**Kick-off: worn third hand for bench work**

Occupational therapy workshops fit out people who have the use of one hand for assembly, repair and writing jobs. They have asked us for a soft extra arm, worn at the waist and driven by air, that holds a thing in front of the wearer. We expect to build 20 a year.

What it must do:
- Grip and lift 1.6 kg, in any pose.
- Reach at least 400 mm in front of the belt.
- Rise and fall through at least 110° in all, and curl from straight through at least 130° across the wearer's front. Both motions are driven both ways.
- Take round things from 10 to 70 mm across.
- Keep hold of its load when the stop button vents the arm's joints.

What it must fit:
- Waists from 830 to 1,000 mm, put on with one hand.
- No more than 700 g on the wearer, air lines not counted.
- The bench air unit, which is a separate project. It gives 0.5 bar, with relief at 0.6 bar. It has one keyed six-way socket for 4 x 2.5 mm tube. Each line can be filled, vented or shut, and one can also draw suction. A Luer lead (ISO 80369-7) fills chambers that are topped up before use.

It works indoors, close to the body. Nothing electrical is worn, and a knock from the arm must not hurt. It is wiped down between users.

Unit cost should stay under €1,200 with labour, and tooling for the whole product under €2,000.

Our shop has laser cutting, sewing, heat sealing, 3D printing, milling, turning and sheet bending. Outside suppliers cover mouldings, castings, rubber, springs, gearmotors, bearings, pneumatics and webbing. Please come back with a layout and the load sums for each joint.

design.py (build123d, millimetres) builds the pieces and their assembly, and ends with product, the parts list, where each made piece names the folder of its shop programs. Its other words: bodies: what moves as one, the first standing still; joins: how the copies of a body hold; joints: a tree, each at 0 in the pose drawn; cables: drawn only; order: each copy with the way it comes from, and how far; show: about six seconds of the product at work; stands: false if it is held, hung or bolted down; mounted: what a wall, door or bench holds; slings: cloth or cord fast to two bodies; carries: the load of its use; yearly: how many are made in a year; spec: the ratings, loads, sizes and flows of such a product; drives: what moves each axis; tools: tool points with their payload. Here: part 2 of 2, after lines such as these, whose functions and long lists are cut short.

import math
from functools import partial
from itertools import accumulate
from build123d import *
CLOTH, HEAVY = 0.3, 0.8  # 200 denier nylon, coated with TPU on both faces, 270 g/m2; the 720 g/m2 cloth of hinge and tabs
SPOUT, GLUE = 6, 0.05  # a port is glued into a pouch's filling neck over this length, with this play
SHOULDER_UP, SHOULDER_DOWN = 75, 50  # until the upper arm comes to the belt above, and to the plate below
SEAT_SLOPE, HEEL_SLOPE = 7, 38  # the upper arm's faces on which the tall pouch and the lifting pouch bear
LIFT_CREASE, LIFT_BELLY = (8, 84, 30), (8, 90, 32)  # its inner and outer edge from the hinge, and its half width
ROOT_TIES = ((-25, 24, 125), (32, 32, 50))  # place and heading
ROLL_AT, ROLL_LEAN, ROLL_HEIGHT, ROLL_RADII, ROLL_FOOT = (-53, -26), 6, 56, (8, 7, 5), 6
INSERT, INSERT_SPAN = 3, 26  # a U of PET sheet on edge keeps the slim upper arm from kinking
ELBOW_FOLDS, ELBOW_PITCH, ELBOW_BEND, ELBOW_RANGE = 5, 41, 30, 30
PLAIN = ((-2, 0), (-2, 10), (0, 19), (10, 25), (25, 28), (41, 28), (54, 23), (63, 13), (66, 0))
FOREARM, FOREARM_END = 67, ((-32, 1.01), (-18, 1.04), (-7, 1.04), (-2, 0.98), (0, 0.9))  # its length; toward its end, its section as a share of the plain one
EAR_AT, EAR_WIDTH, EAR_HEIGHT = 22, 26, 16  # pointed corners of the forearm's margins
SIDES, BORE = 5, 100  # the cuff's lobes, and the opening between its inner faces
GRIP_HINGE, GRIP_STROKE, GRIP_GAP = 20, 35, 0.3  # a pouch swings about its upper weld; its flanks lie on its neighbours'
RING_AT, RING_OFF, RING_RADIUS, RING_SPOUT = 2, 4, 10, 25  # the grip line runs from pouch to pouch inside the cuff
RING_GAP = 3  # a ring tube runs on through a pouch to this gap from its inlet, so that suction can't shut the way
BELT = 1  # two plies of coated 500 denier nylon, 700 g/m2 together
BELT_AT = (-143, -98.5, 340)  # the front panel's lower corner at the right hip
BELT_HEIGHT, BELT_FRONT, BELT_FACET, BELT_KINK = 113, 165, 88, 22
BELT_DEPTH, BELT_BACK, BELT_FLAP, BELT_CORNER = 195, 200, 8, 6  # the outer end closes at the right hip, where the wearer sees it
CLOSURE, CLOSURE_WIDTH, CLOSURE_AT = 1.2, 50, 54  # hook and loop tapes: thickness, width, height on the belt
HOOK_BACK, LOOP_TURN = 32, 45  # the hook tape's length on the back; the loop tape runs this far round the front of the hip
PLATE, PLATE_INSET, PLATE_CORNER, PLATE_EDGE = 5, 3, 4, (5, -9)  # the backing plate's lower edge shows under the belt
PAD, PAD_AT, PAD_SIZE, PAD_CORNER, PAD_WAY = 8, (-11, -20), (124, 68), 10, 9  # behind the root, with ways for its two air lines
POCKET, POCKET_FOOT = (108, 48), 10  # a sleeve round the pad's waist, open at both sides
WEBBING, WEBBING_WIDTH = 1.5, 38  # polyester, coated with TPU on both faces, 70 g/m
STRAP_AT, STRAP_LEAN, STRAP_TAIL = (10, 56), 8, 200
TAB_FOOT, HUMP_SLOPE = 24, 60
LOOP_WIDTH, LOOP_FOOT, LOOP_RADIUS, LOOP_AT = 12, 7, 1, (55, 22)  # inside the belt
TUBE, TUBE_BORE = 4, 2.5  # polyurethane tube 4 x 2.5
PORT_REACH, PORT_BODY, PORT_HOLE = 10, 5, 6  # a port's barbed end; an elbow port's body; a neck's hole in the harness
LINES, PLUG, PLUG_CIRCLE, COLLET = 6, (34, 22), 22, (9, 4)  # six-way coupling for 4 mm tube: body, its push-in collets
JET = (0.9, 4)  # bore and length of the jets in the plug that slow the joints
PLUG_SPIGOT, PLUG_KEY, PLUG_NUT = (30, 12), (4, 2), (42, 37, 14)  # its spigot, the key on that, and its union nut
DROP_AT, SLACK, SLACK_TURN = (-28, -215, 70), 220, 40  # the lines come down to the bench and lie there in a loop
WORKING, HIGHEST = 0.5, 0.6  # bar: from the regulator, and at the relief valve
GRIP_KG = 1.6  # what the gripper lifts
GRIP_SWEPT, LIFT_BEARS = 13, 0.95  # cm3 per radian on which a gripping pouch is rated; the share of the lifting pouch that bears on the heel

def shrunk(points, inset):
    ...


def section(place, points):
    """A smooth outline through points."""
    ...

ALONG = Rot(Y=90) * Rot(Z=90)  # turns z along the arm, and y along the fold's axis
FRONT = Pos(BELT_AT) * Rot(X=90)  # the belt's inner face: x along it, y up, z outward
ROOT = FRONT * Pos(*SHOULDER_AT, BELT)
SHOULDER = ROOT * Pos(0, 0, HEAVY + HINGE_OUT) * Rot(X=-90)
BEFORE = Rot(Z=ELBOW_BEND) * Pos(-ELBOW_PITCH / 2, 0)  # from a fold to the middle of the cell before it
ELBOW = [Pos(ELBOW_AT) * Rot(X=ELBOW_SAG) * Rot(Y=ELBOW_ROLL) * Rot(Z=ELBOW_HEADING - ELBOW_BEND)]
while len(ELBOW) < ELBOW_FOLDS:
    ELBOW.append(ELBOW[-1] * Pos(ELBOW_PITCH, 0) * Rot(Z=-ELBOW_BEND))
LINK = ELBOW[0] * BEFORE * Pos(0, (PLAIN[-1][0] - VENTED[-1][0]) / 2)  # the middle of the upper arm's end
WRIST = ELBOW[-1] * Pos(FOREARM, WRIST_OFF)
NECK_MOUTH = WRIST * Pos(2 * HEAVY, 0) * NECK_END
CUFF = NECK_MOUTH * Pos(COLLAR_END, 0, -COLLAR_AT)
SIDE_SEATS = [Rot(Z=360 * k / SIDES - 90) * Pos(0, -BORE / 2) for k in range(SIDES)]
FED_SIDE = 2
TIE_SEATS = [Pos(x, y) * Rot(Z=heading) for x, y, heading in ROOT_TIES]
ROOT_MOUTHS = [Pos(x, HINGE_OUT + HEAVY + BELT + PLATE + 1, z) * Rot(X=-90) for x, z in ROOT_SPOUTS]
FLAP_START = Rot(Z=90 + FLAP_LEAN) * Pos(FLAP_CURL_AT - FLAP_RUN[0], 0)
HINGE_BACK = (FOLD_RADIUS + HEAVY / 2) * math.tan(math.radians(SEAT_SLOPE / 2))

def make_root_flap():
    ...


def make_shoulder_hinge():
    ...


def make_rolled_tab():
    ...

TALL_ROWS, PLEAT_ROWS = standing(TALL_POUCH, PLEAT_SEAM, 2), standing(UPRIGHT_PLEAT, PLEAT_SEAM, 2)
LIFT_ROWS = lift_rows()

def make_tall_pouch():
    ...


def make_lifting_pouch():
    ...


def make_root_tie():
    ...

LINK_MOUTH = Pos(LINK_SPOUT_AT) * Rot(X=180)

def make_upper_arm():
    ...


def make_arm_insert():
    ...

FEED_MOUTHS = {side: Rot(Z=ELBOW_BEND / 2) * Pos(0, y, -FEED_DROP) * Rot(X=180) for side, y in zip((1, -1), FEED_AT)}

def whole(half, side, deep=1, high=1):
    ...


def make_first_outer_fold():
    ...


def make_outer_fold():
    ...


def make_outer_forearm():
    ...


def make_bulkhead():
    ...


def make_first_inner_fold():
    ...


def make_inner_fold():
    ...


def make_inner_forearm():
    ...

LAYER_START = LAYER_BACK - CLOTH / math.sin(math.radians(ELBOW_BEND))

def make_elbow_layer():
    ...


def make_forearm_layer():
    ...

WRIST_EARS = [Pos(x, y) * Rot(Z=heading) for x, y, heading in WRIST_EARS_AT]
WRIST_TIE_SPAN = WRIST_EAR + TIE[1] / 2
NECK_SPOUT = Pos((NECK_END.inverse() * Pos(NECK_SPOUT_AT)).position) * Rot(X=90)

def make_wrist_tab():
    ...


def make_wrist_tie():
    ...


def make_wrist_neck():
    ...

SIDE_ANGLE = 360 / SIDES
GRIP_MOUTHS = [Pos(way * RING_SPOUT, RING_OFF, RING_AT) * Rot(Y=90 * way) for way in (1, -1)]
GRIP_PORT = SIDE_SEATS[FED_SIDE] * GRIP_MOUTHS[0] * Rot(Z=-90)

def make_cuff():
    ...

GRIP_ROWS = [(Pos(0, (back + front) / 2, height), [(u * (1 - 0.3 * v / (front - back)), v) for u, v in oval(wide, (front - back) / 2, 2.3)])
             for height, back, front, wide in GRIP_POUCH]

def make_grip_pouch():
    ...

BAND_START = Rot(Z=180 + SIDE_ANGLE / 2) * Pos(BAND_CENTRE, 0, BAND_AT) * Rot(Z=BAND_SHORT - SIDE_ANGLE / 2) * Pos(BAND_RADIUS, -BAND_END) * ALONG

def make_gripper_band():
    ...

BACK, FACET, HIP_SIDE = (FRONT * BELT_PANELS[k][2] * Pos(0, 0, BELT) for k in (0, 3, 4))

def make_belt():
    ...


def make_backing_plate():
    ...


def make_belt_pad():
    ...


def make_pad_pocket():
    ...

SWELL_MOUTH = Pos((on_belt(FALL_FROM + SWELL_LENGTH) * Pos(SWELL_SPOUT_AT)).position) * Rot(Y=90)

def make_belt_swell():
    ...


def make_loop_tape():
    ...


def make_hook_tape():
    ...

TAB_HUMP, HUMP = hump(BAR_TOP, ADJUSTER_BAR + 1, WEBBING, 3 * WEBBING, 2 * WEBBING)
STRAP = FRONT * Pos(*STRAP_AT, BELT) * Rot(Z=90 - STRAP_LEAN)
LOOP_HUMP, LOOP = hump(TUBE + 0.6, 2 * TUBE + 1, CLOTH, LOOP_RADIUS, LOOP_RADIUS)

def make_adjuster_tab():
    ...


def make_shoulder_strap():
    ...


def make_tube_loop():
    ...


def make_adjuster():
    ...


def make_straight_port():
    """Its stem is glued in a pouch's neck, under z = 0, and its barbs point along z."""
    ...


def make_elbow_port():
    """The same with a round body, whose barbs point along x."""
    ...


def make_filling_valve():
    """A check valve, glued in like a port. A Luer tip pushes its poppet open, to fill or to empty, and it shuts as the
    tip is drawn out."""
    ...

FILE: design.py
def make_stopper():
    """Shuts the last gripping pouch's free neck; its collar bears on z = 0."""
    with BuildPart() as stopper:
        Cylinder(PORT_BODY / 2, 1.5, align=(Align.CENTER, Align.CENTER, Align.MIN))
        Cylinder(TUBE / 2, SPOUT, align=(Align.CENTER, Align.CENTER, Align.MAX))
        chamfer(stopper.edges().group_by(Axis.Z)[0], 0.4)
    return stopper.part


RING_START = RING_SPOUT - SPOUT


def make_ring_tube():
    """From one gripping pouch, across the cuff's corner, and along the back of the next, which feeds it."""
    straight = (BORE / 2 - RING_OFF - RING_RADIUS) * math.tan(math.pi / SIDES) - RING_START
    with BuildPart() as ring:
        with BuildLine() as path:
            Line((0, 0), (straight, 0))
            corner = JernArc((straight, 0), (1, 0), RING_RADIUS, SIDE_ANGLE)
            PolarLine(corner @ 1, straight + 2 * RING_START - RING_GAP, SIDE_ANGLE)
        with BuildSketch(Plane.YZ):
            Circle(TUBE / 2)
            Circle(TUBE_BORE / 2, mode=Mode.SUBTRACT)
        sweep(path=path.line)
    return ring.part


PLUG_TOP = PLUG_SPIGOT[1] + PLUG[1] + COLLET[1]


def make_air_plug():
    """The plug half of a six-way coupling: a key lets it mate one way only, a union nut locks it, and push-in collets take 4 mm tube."""
    (diameter, height), (spigot, reach), (nut, nut_bore, nut_height) = PLUG, PLUG_SPIGOT, PLUG_NUT
    upright = (Align.CENTER, Align.CENTER, Align.MIN)
    with BuildPart() as plug:
        with BuildSketch():
            Circle(spigot / 2)
            with Locations((spigot / 2, 0)):
                Rectangle(2 * PLUG_KEY[1], PLUG_KEY[0])
        extrude(amount=reach)
        chamfer(plug.edges().group_by(Axis.Z)[0], 0.8)
        with BuildSketch(Plane.XY.offset(reach + 4 - nut_height)):
            Circle(nut / 2)
            with PolarLocations(nut / 2 + 1, 12, 15):
                Circle(2, mode=Mode.SUBTRACT)
            Circle(nut_bore / 2, mode=Mode.SUBTRACT)
        extrude(amount=nut_height)
        with Locations((0, 0, reach)):
            Cylinder(nut_bore / 2, 4, align=upright)
            Cylinder(diameter / 2, height, align=upright)
        with Locations((0, 0, reach + height)), PolarLocations(PLUG_CIRCLE / 2, LINES):
            Cylinder(COLLET[0] / 2, COLLET[1], align=upright)
        with Locations((0, 0, PLUG_TOP)), PolarLocations(PLUG_CIRCLE / 2, LINES):
            CounterBoreHole(TUBE_BORE / 2, TUBE / 2, 3.5 * TUBE)
        # A jet in each joint line's bore, sockets 2 to 5, below the end of its tube
        with Locations((0, 0, PLUG_TOP - 3.5 * TUBE - JET[1])), PolarLocations(PLUG_CIRCLE / 2, 4, 120, 240):
            Cylinder(TUBE / 2, JET[1])
            Cylinder(JET[0] / 2, JET[1], mode=Mode.SUBTRACT)
    return plug.part


PAD_SEAT = ROOT * Pos(*PAD_AT, -BELT - PLATE) * Rot(Z=90) * Rot(X=180)
GRIP_SEATS = [CUFF * seat for seat in SIDE_SEATS]
LAST_SIDE = FED_SIDE + 1  # the grip line runs from the fed side once round to this one
ELBOW_PORTS = [SHOULDER * ROOT_MOUTHS[0], SHOULDER * ROOT_MOUTHS[1], CUFF * GRIP_PORT]
FED_PORTS = [ELBOW[-1] * mouth for mouth in FEED_MOUTHS.values()]
VALVE_SEATS = [HIP_SIDE * SWELL_MOUTH, LINK * LINK_MOUTH, NECK_MOUTH * NECK_SPOUT]
AIR_PLUG = Pos(DROP_AT[0], DROP_AT[1] - 2 * SLACK_TURN, PLUG_NUT[0] / 2) * Rot(Y=-90)
HIP_LOOP = FACET * Pos(*LOOP_AT, -BELT) * Rot(X=180) * Rot(Z=90)

if __name__ == "__main__":
    outer_fold, inner_fold, elbow_layer, gripping_pouch = make_outer_fold(), make_inner_fold(), make_elbow_layer(), make_grip_pouch()
    root_tie, wrist_tie, tab, ring_tube = make_root_tie(), make_wrist_tie(), make_wrist_tab(), make_ring_tube()
    straight_port, elbow_port, filling_valve = make_straight_port(), make_elbow_port(), make_filling_valve()
    upright = Pos(LAYER_START, CLOTH / 2) * Rot(X=90)

    assembly = Compound(children=[
        FRONT * make_belt(),  # Belt-1
        HIP_SIDE * make_belt_swell(),  # Belt swell-1
        FRONT * Pos(0, 0, -PLATE) * make_backing_plate(),  # Backing plate-1
        PAD_SEAT * make_belt_pad(),  # Belt pad-1
        PAD_SEAT * Pos(-POCKET[0] / 2 - 2 * CLOTH - POCKET_FOOT, 0) * make_pad_pocket(),  # Pad pocket-1
        BACK * Pos(BELT_BACK - HOOK_BACK, CLOSURE_AT, CLOSURE) * make_hook_tape(),  # Hook tape-1
        BACK * Pos(BELT_CORNER, CLOSURE_AT) * make_loop_tape(),  # Loop tape-1
        STRAP * Pos(-HUMP / 2 - TAB_FOOT, 0) * make_adjuster_tab(),  # Adjuster tab-1
        STRAP * Pos(0, 0, 2 * WEBBING) * make_adjuster(),  # Adjuster-1
        STRAP * Pos(-HUMP / 2 - STRAP_TAIL, 0, WEBBING) * make_shoulder_strap(),  # Shoulder strap-1
        HIP_LOOP * Pos(-LOOP / 2 - LOOP_FOOT, 0) * make_tube_loop(),  # Tube loop-1
        ROOT * Pos(ROLL_AT) * Rot(Z=180 - ROLL_LEAN) * Pos(-ROLL_FOOT, 0) * make_rolled_tab(),  # Rolled tab-1
        ROOT * FLAP_START * make_root_flap(),  # Root flap-1
        *[ROOT * Pos(0, 0, HEAVY) * seat * root_tie for seat in TIE_SEATS],  # Root tie
        SHOULDER * make_tall_pouch(),  # Tall pouch-1
        SHOULDER * make_lifting_pouch(),  # Lifting pouch-1
        SHOULDER * Rot(X=SEAT_SLOPE) * Rot(Z=-90) * Pos(HINGE_BACK, 0, -HEAVY / 2) * make_shoulder_hinge(),  # Shoulder hinge-1
        LINK * make_upper_arm(),  # Upper arm-1
        LINK * Pos(-CLOTH, INSERT_SPAN / 2) * Rot(Z=180) * ALONG * make_arm_insert(),  # Arm insert-1
        *[fold * upright * elbow_layer for fold in ELBOW[:-1]],  # Elbow layer
        ELBOW[-1] * upright * make_forearm_layer(),  # Forearm layer-1
        ELBOW[0] * make_first_outer_fold(),  # First outer fold-1
        ELBOW[0] * make_first_inner_fold(),  # First inner fold-1
        *[fold * outer_fold for fold in ELBOW[1:-1]],  # Outer fold
        *[fold * inner_fold for fold in ELBOW[1:-1]],  # Inner fold
        ELBOW[-1] * make_outer_forearm(),  # Outer forearm-1
        ELBOW[-1] * make_inner_forearm(),  # Inner forearm-1
        ELBOW[-1] * make_bulkhead(),  # Bulkhead-1
        *[WRIST * Pos(k * HEAVY, 0) * ALONG * tab for k in range(2)],  # Wrist tab
        *[WRIST * ALONG * ear * Pos(WRIST_TIE_SPAN / 2, 0) * Rot(X=180) * wrist_tie for ear in WRIST_EARS],  # Wrist tie
        NECK_MOUTH * make_wrist_neck(),  # Wrist neck-1
        CUFF * make_cuff(),  # Cuff-1
        *[seat * gripping_pouch for seat in GRIP_SEATS],  # Grip pouch
        *[seat * Pos(RING_START, RING_OFF, RING_AT) * ring_tube for k, seat in enumerate(GRIP_SEATS) if k != FED_SIDE],  # Ring tube
        GRIP_SEATS[LAST_SIDE] * GRIP_MOUTHS[1] * make_stopper(),  # Stopper-1
        CUFF * BAND_START * make_gripper_band(),  # Gripper band-1
        *[place * elbow_port for place in ELBOW_PORTS],  # Elbow port
        *[place * straight_port for place in FED_PORTS],  # Straight port
        *[place * filling_valve for place in VALVE_SEATS],  # Filling valve
        AIR_PLUG * make_air_plug(),  # Air plug-1
    ])


# ---------------------------------------------------------------- the product

def copies(piece, count):
    return [f"{piece}-{n + 1}" for n in range(count)]


def point(frame, *local):
    return [round(v, 3) for v in (frame * Pos(*local)).position]


def way(frame, *local):
    return [round(v, 5) for v in ((frame * Pos(*local)).position - frame.position).normalized()]


def put(copy, frame, *local, travel=60, **more):
    return {"put": [copy], "from": way(frame, *local), "travel": travel, **more}


def group(name, first, *steps):
    return {"group": name, "steps": [{"put": [first]}, *steps]}


def swept(outline, hinge=0):
    """In cm3 per radian: a chamber's clear section times its lever about a hinge at this x."""
    clear = section(Location(), shrunk(outline, CLOTH))
    return clear.area * (clear.center(CenterOf.MASS).X - hinge) / 1000


ELBOW_SWEPT = swept(whole(PLAIN, 1))
LIFT_SWEPT = LIFT_BEARS * swept([(v, u) for u, v in LIFT_ROWS[0][1]], -sum(LIFT_CREASE[:2]) / 2)

ARM = ["upper arm", *(f"elbow cell {k}" for k in range(1, ELBOW_FOLDS)), "forearm"]
LAYERS = [*copies("Elbow layer", ELBOW_FOLDS - 1), "Forearm layer-1"]
OUTERS, INNERS = ([f"First {side.lower()} fold-1", *copies(f"{side} fold", ELBOW_FOLDS - 2), f"{side} forearm-1"] for side in ("Outer", "Inner"))
POUCHES, ROOT_TIED, WRIST_TIED = copies("Grip pouch", SIDES), copies("Root tie", len(ROOT_TIES)), copies("Wrist tie", len(WRIST_EARS))
RING = dict(zip(copies("Ring tube", SIDES - 1), (k for k in range(SIDES) if k != FED_SIDE)))
PORTED = dict(zip([*copies("Elbow port", 3), *copies("Straight port", 2), *copies("Filling valve", 3), "Stopper-1"],
                  ["Tall pouch-1", "Lifting pouch-1", POUCHES[FED_SIDE], OUTERS[-1], INNERS[-1], "Belt swell-1", "Upper arm-1", "Wrist neck-1", POUCHES[LAST_SIDE]]))

bodies = {"harness": [], "upper arm": ["Upper arm-1", "Arm insert-1", "Shoulder hinge-1", "Filling valve-2"],
          **{body: list(cloth) for body, *cloth in zip(ARM[1:], LAYERS, OUTERS, INNERS)},
          **{f"pouch {k + 1}": [pouch] for k, pouch in enumerate(POUCHES)}}
bodies["forearm"] += ["Bulkhead-1", *copies("Straight port", 2), *copies("Wrist tab", 2), *WRIST_TIED, "Wrist neck-1", "Filling valve-3",
                      "Cuff-1", "Gripper band-1", *RING, "Elbow port-3", "Stopper-1"]

# Cloth is heat sealed to cloth ("weld"), and ports and tubes are bonded cold with polyurethane adhesive ("glue").
# No stitch passes through a chamber: the band is welded on the lobes' ridges, and the pocket is sewn on with the flap lifted.
joins = [[piece, copy, how] for how, piece, others in (
    ("sew", "Belt-1", ("Backing plate-1", "Hook tape-1", "Loop tape-1", "Adjuster tab-1", "Shoulder strap-1")),
    ("sew", "Backing plate-1", ("Pad pocket-1", "Shoulder hinge-1")), ("sew", "Adjuster-1", ("Adjuster tab-1",)),
    ("weld", "Belt-1", ("Belt swell-1", "Tube loop-1", "Rolled tab-1", "Root flap-1")),
    ("weld", "Root flap-1", ("Tall pouch-1", "Lifting pouch-1")), ("weld", "Shoulder hinge-1", ("Tall pouch-1", "Upper arm-1")),
    ("weld", "Upper arm-1", ("Lifting pouch-1",)), ("glue", "Upper arm-1", ("Arm insert-1",)),
    ("weld", OUTERS[-1], ("Bulkhead-1",)),
    ("weld", "Wrist tab-1", (OUTERS[-1], INNERS[-1], "Wrist tab-2")), ("weld", "Wrist neck-1", ("Wrist tab-2", "Cuff-1")),
    ("weld", "Cuff-1", (*POUCHES, "Gripper band-1")),
    *(("weld", layer, tubes) for layer, *tubes in zip(LAYERS, OUTERS, INNERS)),
    *(("weld", before, (copy,)) for lengths in (LAYERS, OUTERS, INNERS) for before, copy in zip(["Upper arm-1", *lengths], lengths)),
    *(("tie", tie, ("Root flap-1", "Backing plate-1")) for tie in ROOT_TIED), *(("tie", tie, copies("Wrist tab", 2)) for tie in WRIST_TIED),
    *(("glue", port, (pouch,)) for port, pouch in PORTED.items()),
    *(("glue", link, (POUCHES[k], POUCHES[(k + 1) % SIDES])) for link, k in RING.items())) for copy in others]

joints, drives = [], []
slings = [[pouch, "harness", "upper arm"] for pouch in ("Tall pouch-1", "Lifting pouch-1")]


def cloth_hinge(name, on, moves, axis, reach, cloth, by, volume, speed):
    """Torque is pressure times the chamber's narrowest section times its lever, with the opposite chamber vented; shut valves
    hold the pose. The motor is the air in a chamber; "by" names the chamber before the hinge and the cloth that bends"""
    joints.append({"name": name, "type": "hinge", "on": on, "moves": moves, "at": point(axis, 0, 0, 0), "axis": way(axis, 0, 0, 1), "range": reach, "flexes": cloth})
    rated, peak = (round(volume * bar / 10, 2) for bar in (WORKING, HIGHEST))
    drives.append({"joint": name, "by": by, "rated": rated, "peak": peak, "speed": speed, "brake": False})


# The robot has three controlled motions. Each elbow fold and gripping pouch is listed as a hinge with a drive of its own,
# though those of one joint share their air and move together; the cloth, not a hard stop, ends their travel
SHOULDER_JOINT = "J1 shoulder"
ELBOW_JOINTS = [f"J2 elbow fold {k + 1}" for k in range(ELBOW_FOLDS)]
GRIP_JOINTS = [f"grip finger {k + 1}" for k in range(SIDES)]
# The shoulder is rated for lifting. The tall pouch only helps the arm's weight down, with about 2 N m.
# The speeds of shoulder and elbow are within what the jets allow the empty arm; a full load rises at about 12 degrees a second
cloth_hinge(SHOULDER_JOINT, "harness", "upper arm", SHOULDER * Rot(Y=-90), [-SHOULDER_DOWN, SHOULDER_UP], "Shoulder hinge-1",
            ["Lifting pouch-1", "Shoulder hinge-1"], LIFT_SWEPT, 45)
for k, joint in enumerate(ELBOW_JOINTS):
    cloth_hinge(joint, ARM[k], ARM[k + 1], ELBOW[k], [ELBOW_BEND - ELBOW_RANGE, ELBOW_BEND + ELBOW_RANGE], LAYERS[k],
                [OUTERS[k - 1] if k else "Upper arm-1", LAYERS[k]], ELBOW_SWEPT, 15)
    slings += [[length, ARM[k], ARM[k + 1]] for length in (OUTERS[k], INNERS[k])]
for k, joint in enumerate(GRIP_JOINTS):
    cloth_hinge(joint, "forearm", f"pouch {k + 1}", GRIP_SEATS[k] * Pos(0, 0, GRIP_HINGE) * Rot(Y=-90), [0, GRIP_STROKE], POUCHES[k],
                ["Cuff-1", POUCHES[k]], GRIP_SWEPT, 45)


def valve(n):
    return put(f"Filling valve-{n}", VALVE_SEATS[n - 1], 0, 0, 1, travel=12)


# Harness, arm and gripper are built and leak tested apart, and the wrist once it is welded. The belt lies open meanwhile,
# and every pouch is flat and keeps one seam open for the die until its welds to its neighbours are made.
FITTED = {FED_SIDE: ("Elbow port-3", GRIP_MOUTHS[0]), LAST_SIDE: ("Stopper-1", GRIP_MOUTHS[1])}
order = [
    {"put": ["Belt-1"]}, group("swell", "Belt swell-1", valve(1)), put("@swell", FACET, 0.3, 0, 1), put("Tube loop-1", FACET, 0, 0, -1),
    put("Loop tape-1", FRONT, 0, -1, 0, travel=120), put("Hook tape-1", FRONT, 0, -1, 0, travel=120),
    group("adjuster", "Adjuster-1", {"put": ["Adjuster tab-1"], "in_place": "threaded"}),
    put("@adjuster", FRONT, 0, 0, 1), {"put": ["Shoulder strap-1"], "in_place": "threaded"},
    put("Root flap-1", FRONT, 0, 0, 1), put("Rolled tab-1", FRONT, 0, 0, 1), put("Backing plate-1", FRONT, 0, 0, -1),
    {"put": ROOT_TIED, "in_place": "tied"}, {"put": ["Shoulder hinge-1"], "in_place": "threaded"},
    put("Lifting pouch-1", FRONT, 0, 0, 1), put("Tall pouch-1", FRONT, 0, 0, 1),
    *(put(copy, FRONT, 0, 0, -1) for copy in (*copies("Elbow port", 2), "Belt pad-1", "Pad pocket-1")),
    group("arm", "Arm insert-1", {"put": ["Upper arm-1"], "in_place": "wound"}, valve(2),
          put(INNERS[0], LINK, 1, -1, 0),
          *(put(copy, fold * BEFORE, *heading) for fold, *cloth in zip(ELBOW, INNERS, LAYERS, OUTERS)
            for copy, heading in zip(cloth, ((1, 0, 0), (1, 1, 0), (1, 0, 0))) if copy != INNERS[0]),
          *(put(port, mouth, 0, 0, 1, travel=12) for port, mouth in zip(copies("Straight port", 2), FED_PORTS)),
          {"put": ["Bulkhead-1"], "in_place": "threaded"}, put("Wrist tab-1", WRIST, 1, 0, 0)),
    put("@arm", SHOULDER * Rot(X=(SEAT_SLOPE + HEEL_SLOPE) / 2), 0, -1, 0, travel=100),
    *(group(POUCHES[k], POUCHES[k], put(fitting, GRIP_SEATS[k] * mouth, 0, 0, 1, travel=12)) for k, (fitting, mouth) in FITTED.items()),
    group("gripper", "Cuff-1", put(f"@{POUCHES[FED_SIDE]}", GRIP_SEATS[FED_SIDE], 0, 1, 0, travel=20),
          *(put(f"@{pouch}" if k in FITTED else pouch, CUFF, 0, 0, -1, travel=100) for k, pouch in enumerate(POUCHES) if k != FED_SIDE),
          *({"put": [link], "in_place": "threaded"} for link in RING), put("Gripper band-1", CUFF, 0, 0, 1),
          put("Wrist neck-1", CUFF, -1, 0, 0), put("Wrist tab-2", WRIST, -1, 0, 0), valve(3)),
    put("@gripper", WRIST, 1, 0, 0), {"put": WRIST_TIED, "in_place": "tied"},
    {"put": ["Air plug-1"], "from": [0, 0, 1], "travel": 50},
]


def line(socket, body, barbs, *through):
    """An air line from its port on a body, through points (body, place), round its slack loop on the bench, to its socket in the plug."""
    lane, (x, y, z) = (socket - (LINES - 1) / 2) * (TUBE + 0.2), DROP_AT
    turn = [Pos(x - SLACK, y - SLACK_TURN, TUBE / 2 + 0.2) * Rot(Z=angle) * Pos(0, SLACK_TURN + lane) for angle in (0, 90, 180)]
    top = AIR_PLUG * Rot(Z=360 * socket / LINES) * Pos(PLUG_CIRCLE / 2, 0, PLUG_TOP)
    rest = [([x, y + lane, z], [0, 0, -1]), (point(turn[0], SLACK - z, 0, 0), [-1, 0, 0]), *((point(at, 0, 0, 0), way(at, -1, 0, 0)) for at in turn),
            (point(top, 0, 0, 25), [1, 0, 0]), (point(top, 0, 0, 0), [1, 0, 0])]
    return {"d": TUBE, "finish": WHITE, "through": [[body, point(barbs, 0, 0, PORT_REACH), way(barbs, 0, 0, 1)], *map(list, through), *(["harness", *at] for at in rest)]}


def by_the_hip(barbs, lane):
    """Past the plate's edge, along the inside of the belt, through the loop, and down beside the left hip, one behind the other."""
    step = lane * (TUBE / 2 + 0.1)
    return [("harness", point(barbs, 0, 0, BELT_AT[0] + BELT_FRONT - barbs.position.X), way(FACET, 1, 0, 0)),
            *(("harness", point(HIP_LOOP, -step, along, TUBE / 2 + 0.3), way(HIP_LOOP, 0, -1, 0)) for along in (LOOP_WIDTH / 2, -LOOP_WIDTH / 2)),
            *(("harness", [x + step / 5, y + step, z]) for x, y, z in HIP_WAY)]


GREY, BLACK, WHITE = "#46474d plastic", "#222224 plastic", "#e6e6e2 plastic"
TALL_BARBS, LIFT_BARBS, GRIP_BARBS = (port * Pos(0, 0, PORT_BODY / 2) * Rot(Y=90) for port in ELBOW_PORTS)
HIP_WAY = ((104, -54, 345), (122, -50, 300), (153, -56, 215), (124, -108, 163), (22, -198, 142))
CUFF_WAY = (("forearm", -300, -338, 318), ("forearm", -268, -350, 264), ("forearm", -216, -350, 230), ("harness", -60, -250, 120))

# Supply: nothing electric is worn. The bench unit (12 V, pump, 2 litre receiver at 1 bar, regulator at 0.5 bar, relief
# valve at 0.6 bar, stop button) is a case of its own and is left out. Each line has a fill valve, a vent valve and a
# pressure sensor there; all valves are shut without current. The stop button cuts the pump and bleeds the four joint lines
# through a throttle, so that a full load sinks from straight ahead in three seconds. The empty arm takes at least five, as
# the jets slow it too. The gripper stays filled and keeps its load.
# The grip line vents into the pump's intake, which draws the pouches flat. The fuller side of a joint is always at 0.5 bar.
# Every tube is glued on its barbs. Before use three chambers are filled through their check valves, by the bench unit's Luer
# lead in the spare socket: the upper arm to 0.5 bar, the forearm's beam with neck and cuff to 0.5 bar, and the belt to 0.1 bar.
#   socket 0  spare
#   socket 1  grip           0 - 0.5 bar  through the cuff's eyelet to the far pouch; ring tubes to the other four
#   socket 2  elbow right    0 - 0.5 bar  port under the last fold; outer tube of J2
#   socket 3  elbow left     0 - 0.5 bar  port under the last fold; inner tube of J2 and forearm
#   socket 4  shoulder up    0 - 0.5 bar  port behind the plate; lifting pouch
#   socket 5  shoulder down  0 - 0.5 bar  port behind the plate; tall pouch
cables = [
    line(1, "forearm", GRIP_BARBS, ("forearm", point(GRIP_BARBS, 0, 0, 36), way(GRIP_BARBS, 0, 0, 1)), *((body, at) for body, *at in CUFF_WAY)),
    line(2, "forearm", FED_PORTS[0], ("forearm", [2, -380, 243]), ("forearm", [19, -340, 210]), ("harness", [22, -277, 177]), ("harness", [-8, -230, 128])),
    line(3, "forearm", FED_PORTS[1], ("forearm", [6, -350, 245]), ("forearm", [22, -321, 204]), ("harness", [18, -268, 178]), ("harness", [-9, -222, 128])),
    line(4, "harness", LIFT_BARBS, *by_the_hip(LIFT_BARBS, -1)),
    line(5, "harness", TALL_BARBS, *by_the_hip(TALL_BARBS, 1)),
]

# Each driven chamber from its inlet to its far end
flows = [{"of": "air", "bar": WORKING, "in": point(barbs, 0, 0, PORT_REACH - 2), "out": end, "bore": 1.5} for barbs, end in (
    (TALL_BARBS, point(SHOULDER * TALL_ROWS[3][0], 0, 0, 0)), (LIFT_BARBS, point(SHOULDER * LIFT_ROWS[-2][0], 0, 0, 0)),
    (FED_PORTS[0], point(ELBOW[0] * BEFORE, 7, 7, 0)), (FED_PORTS[1], point(ELBOW[0] * BEFORE, 7, -7, 0)),
    (GRIP_BARBS, point(GRIP_SEATS[LAST_SIDE] * GRIP_ROWS[3][0], 0, 0, 0)))]
# From behind the neck's valve, through the wrist, into the forearm's beam
flows.append({"of": "air", "bar": WORKING, "in": point(VALVE_SEATS[2], 0, 0, -SPOUT / 2), "out": point(WRIST, (EAR_AT - FOREARM) / 2, 0, 0), "bore": 1.5})


def move(seconds, shoulder=None, elbow=None, grip=None):
    """All folds of a joint share their air lines, so they move alike."""
    wanted = (([SHOULDER_JOINT], shoulder), (ELBOW_JOINTS, elbow), (GRIP_JOINTS, grip))
    return {"move": {joint: angle for names, angle in wanted if angle is not None for joint in names}, "seconds": seconds}


def made(names, material, finish, **more):
    return {name: {"folder": name.lower().replace(" ", "_"), "material": material, "finish": finish, **more} for name in names}


def bought(name, material, finish, grams, **more):
    return {"bought": name, "material": material, "finish": finish, "grams": grams, **more}


product = {
    "name": "Waist-worn inflatable fabric arm",
    "yearly": 20,
    "pieces": {
        # The grey pieces are cut from TPU-coated nylon, and strap, tab and band from polyester webbing coated with TPU on both faces
        **made(("Belt", "Belt swell", "Pad pocket", "Tube loop", "Rolled tab", "Root flap", "Upper arm", "Bulkhead", "Wrist tab", "Wrist neck", "Cuff"), "fabric", GREY),
        **made(("Shoulder hinge", "Tall pouch", "Lifting pouch", "Elbow layer", "Forearm layer", "First outer fold", "Outer fold", "Outer forearm",
                "First inner fold", "Inner fold", "Inner forearm", "Grip pouch"), "fabric", GREY, flexible=True),
        **made(("Shoulder strap", "Adjuster tab", "Gripper band"), "fabric", BLACK),
        **made(("Arm insert",), "PET", "clear"),
        **made(("Backing plate",), "acetal (POM)", "#b4b6b8 plastic"),
        **made(("Belt pad",), "foam", "black foam"),
        "Hook tape": bought("sew-on hook tape 50 wide, 100 long", "fabric", "#46474d fabric", 1.8),
        "Loop tape": bought("sew-on loop tape 50 wide, 410 long", "fabric", "#46474d fabric", 7),
        "Adjuster": bought("tri-glide slider for 38 mm webbing", "acetal (POM)", "black plastic", 3),
        **{name: bought("cable tie 3.6 x 100, 180 N, tail cut", "PA6", "black plastic", 0.3) for name in ("Root tie", "Wrist tie")},
        "Elbow port": bought("bond-in TPU elbow port, double barb for 4 x 2.5 tube", "TPU", WHITE, 0.3),
        "Straight port": bought("bond-in TPU straight port, double barb for 4 x 2.5 tube", "TPU", WHITE, 0.2),
        "Filling valve": bought("bond-in TPU inflation check valve, Luer activated, 4 mm stem, 2 bar", "TPU", "black plastic", 0.5),
        "Stopper": bought("TPU stopper for a 4 mm bond socket", "TPU", "black plastic", 0.15),
        "Ring tube": bought("polyurethane tube 4 x 2.5 x 62", "TPU", "black plastic", 0.57, tube=TUBE),
        "Air plug": bought("six-way push-in coupling plug for 4 mm tube, keyed, with union nut and 0.9 mm jets pressed into four bores", "acetal (POM)", "black plastic", 35),
    },
    "bodies": bodies,
    "joins": joins,
    "joints": joints,
    "drives": drives,
    "slings": slings,
    "tools": [{"on": "Cuff-1", "at": point(CUFF, 0, 0, 0), "payload_kg": GRIP_KG}],
    "carries": [{"on": POUCHES, "newtons": round(9.81 * GRIP_KG, 1)}],
    "cables": cables,
    "order": order,
    "show": [move(2.2, shoulder=18, elbow=31, grip=GRIP_STROKE), move(0.9, shoulder=-12), move(1.1, grip=0),
             move(0.9, shoulder=14), move(2.1, shoulder=0, elbow=0)],
    "stands": False,
    "mounted": ["Pad pocket-1"],
    # Weighed by its cut blanks, with seams and slack, it comes to about 600: coated cloth 285, webbing 85, the rest 230.
    # At the relief pressure the most loaded weld carries about 3 N/mm, and such welds bear about 6.6
    "spec": {"grams": 420, "flows": flows, "loads": [{"in": copy, "bar": HIGHEST} for copy in ("Lifting pouch-1", "Upper arm-1", "Outer forearm-1")]},
}
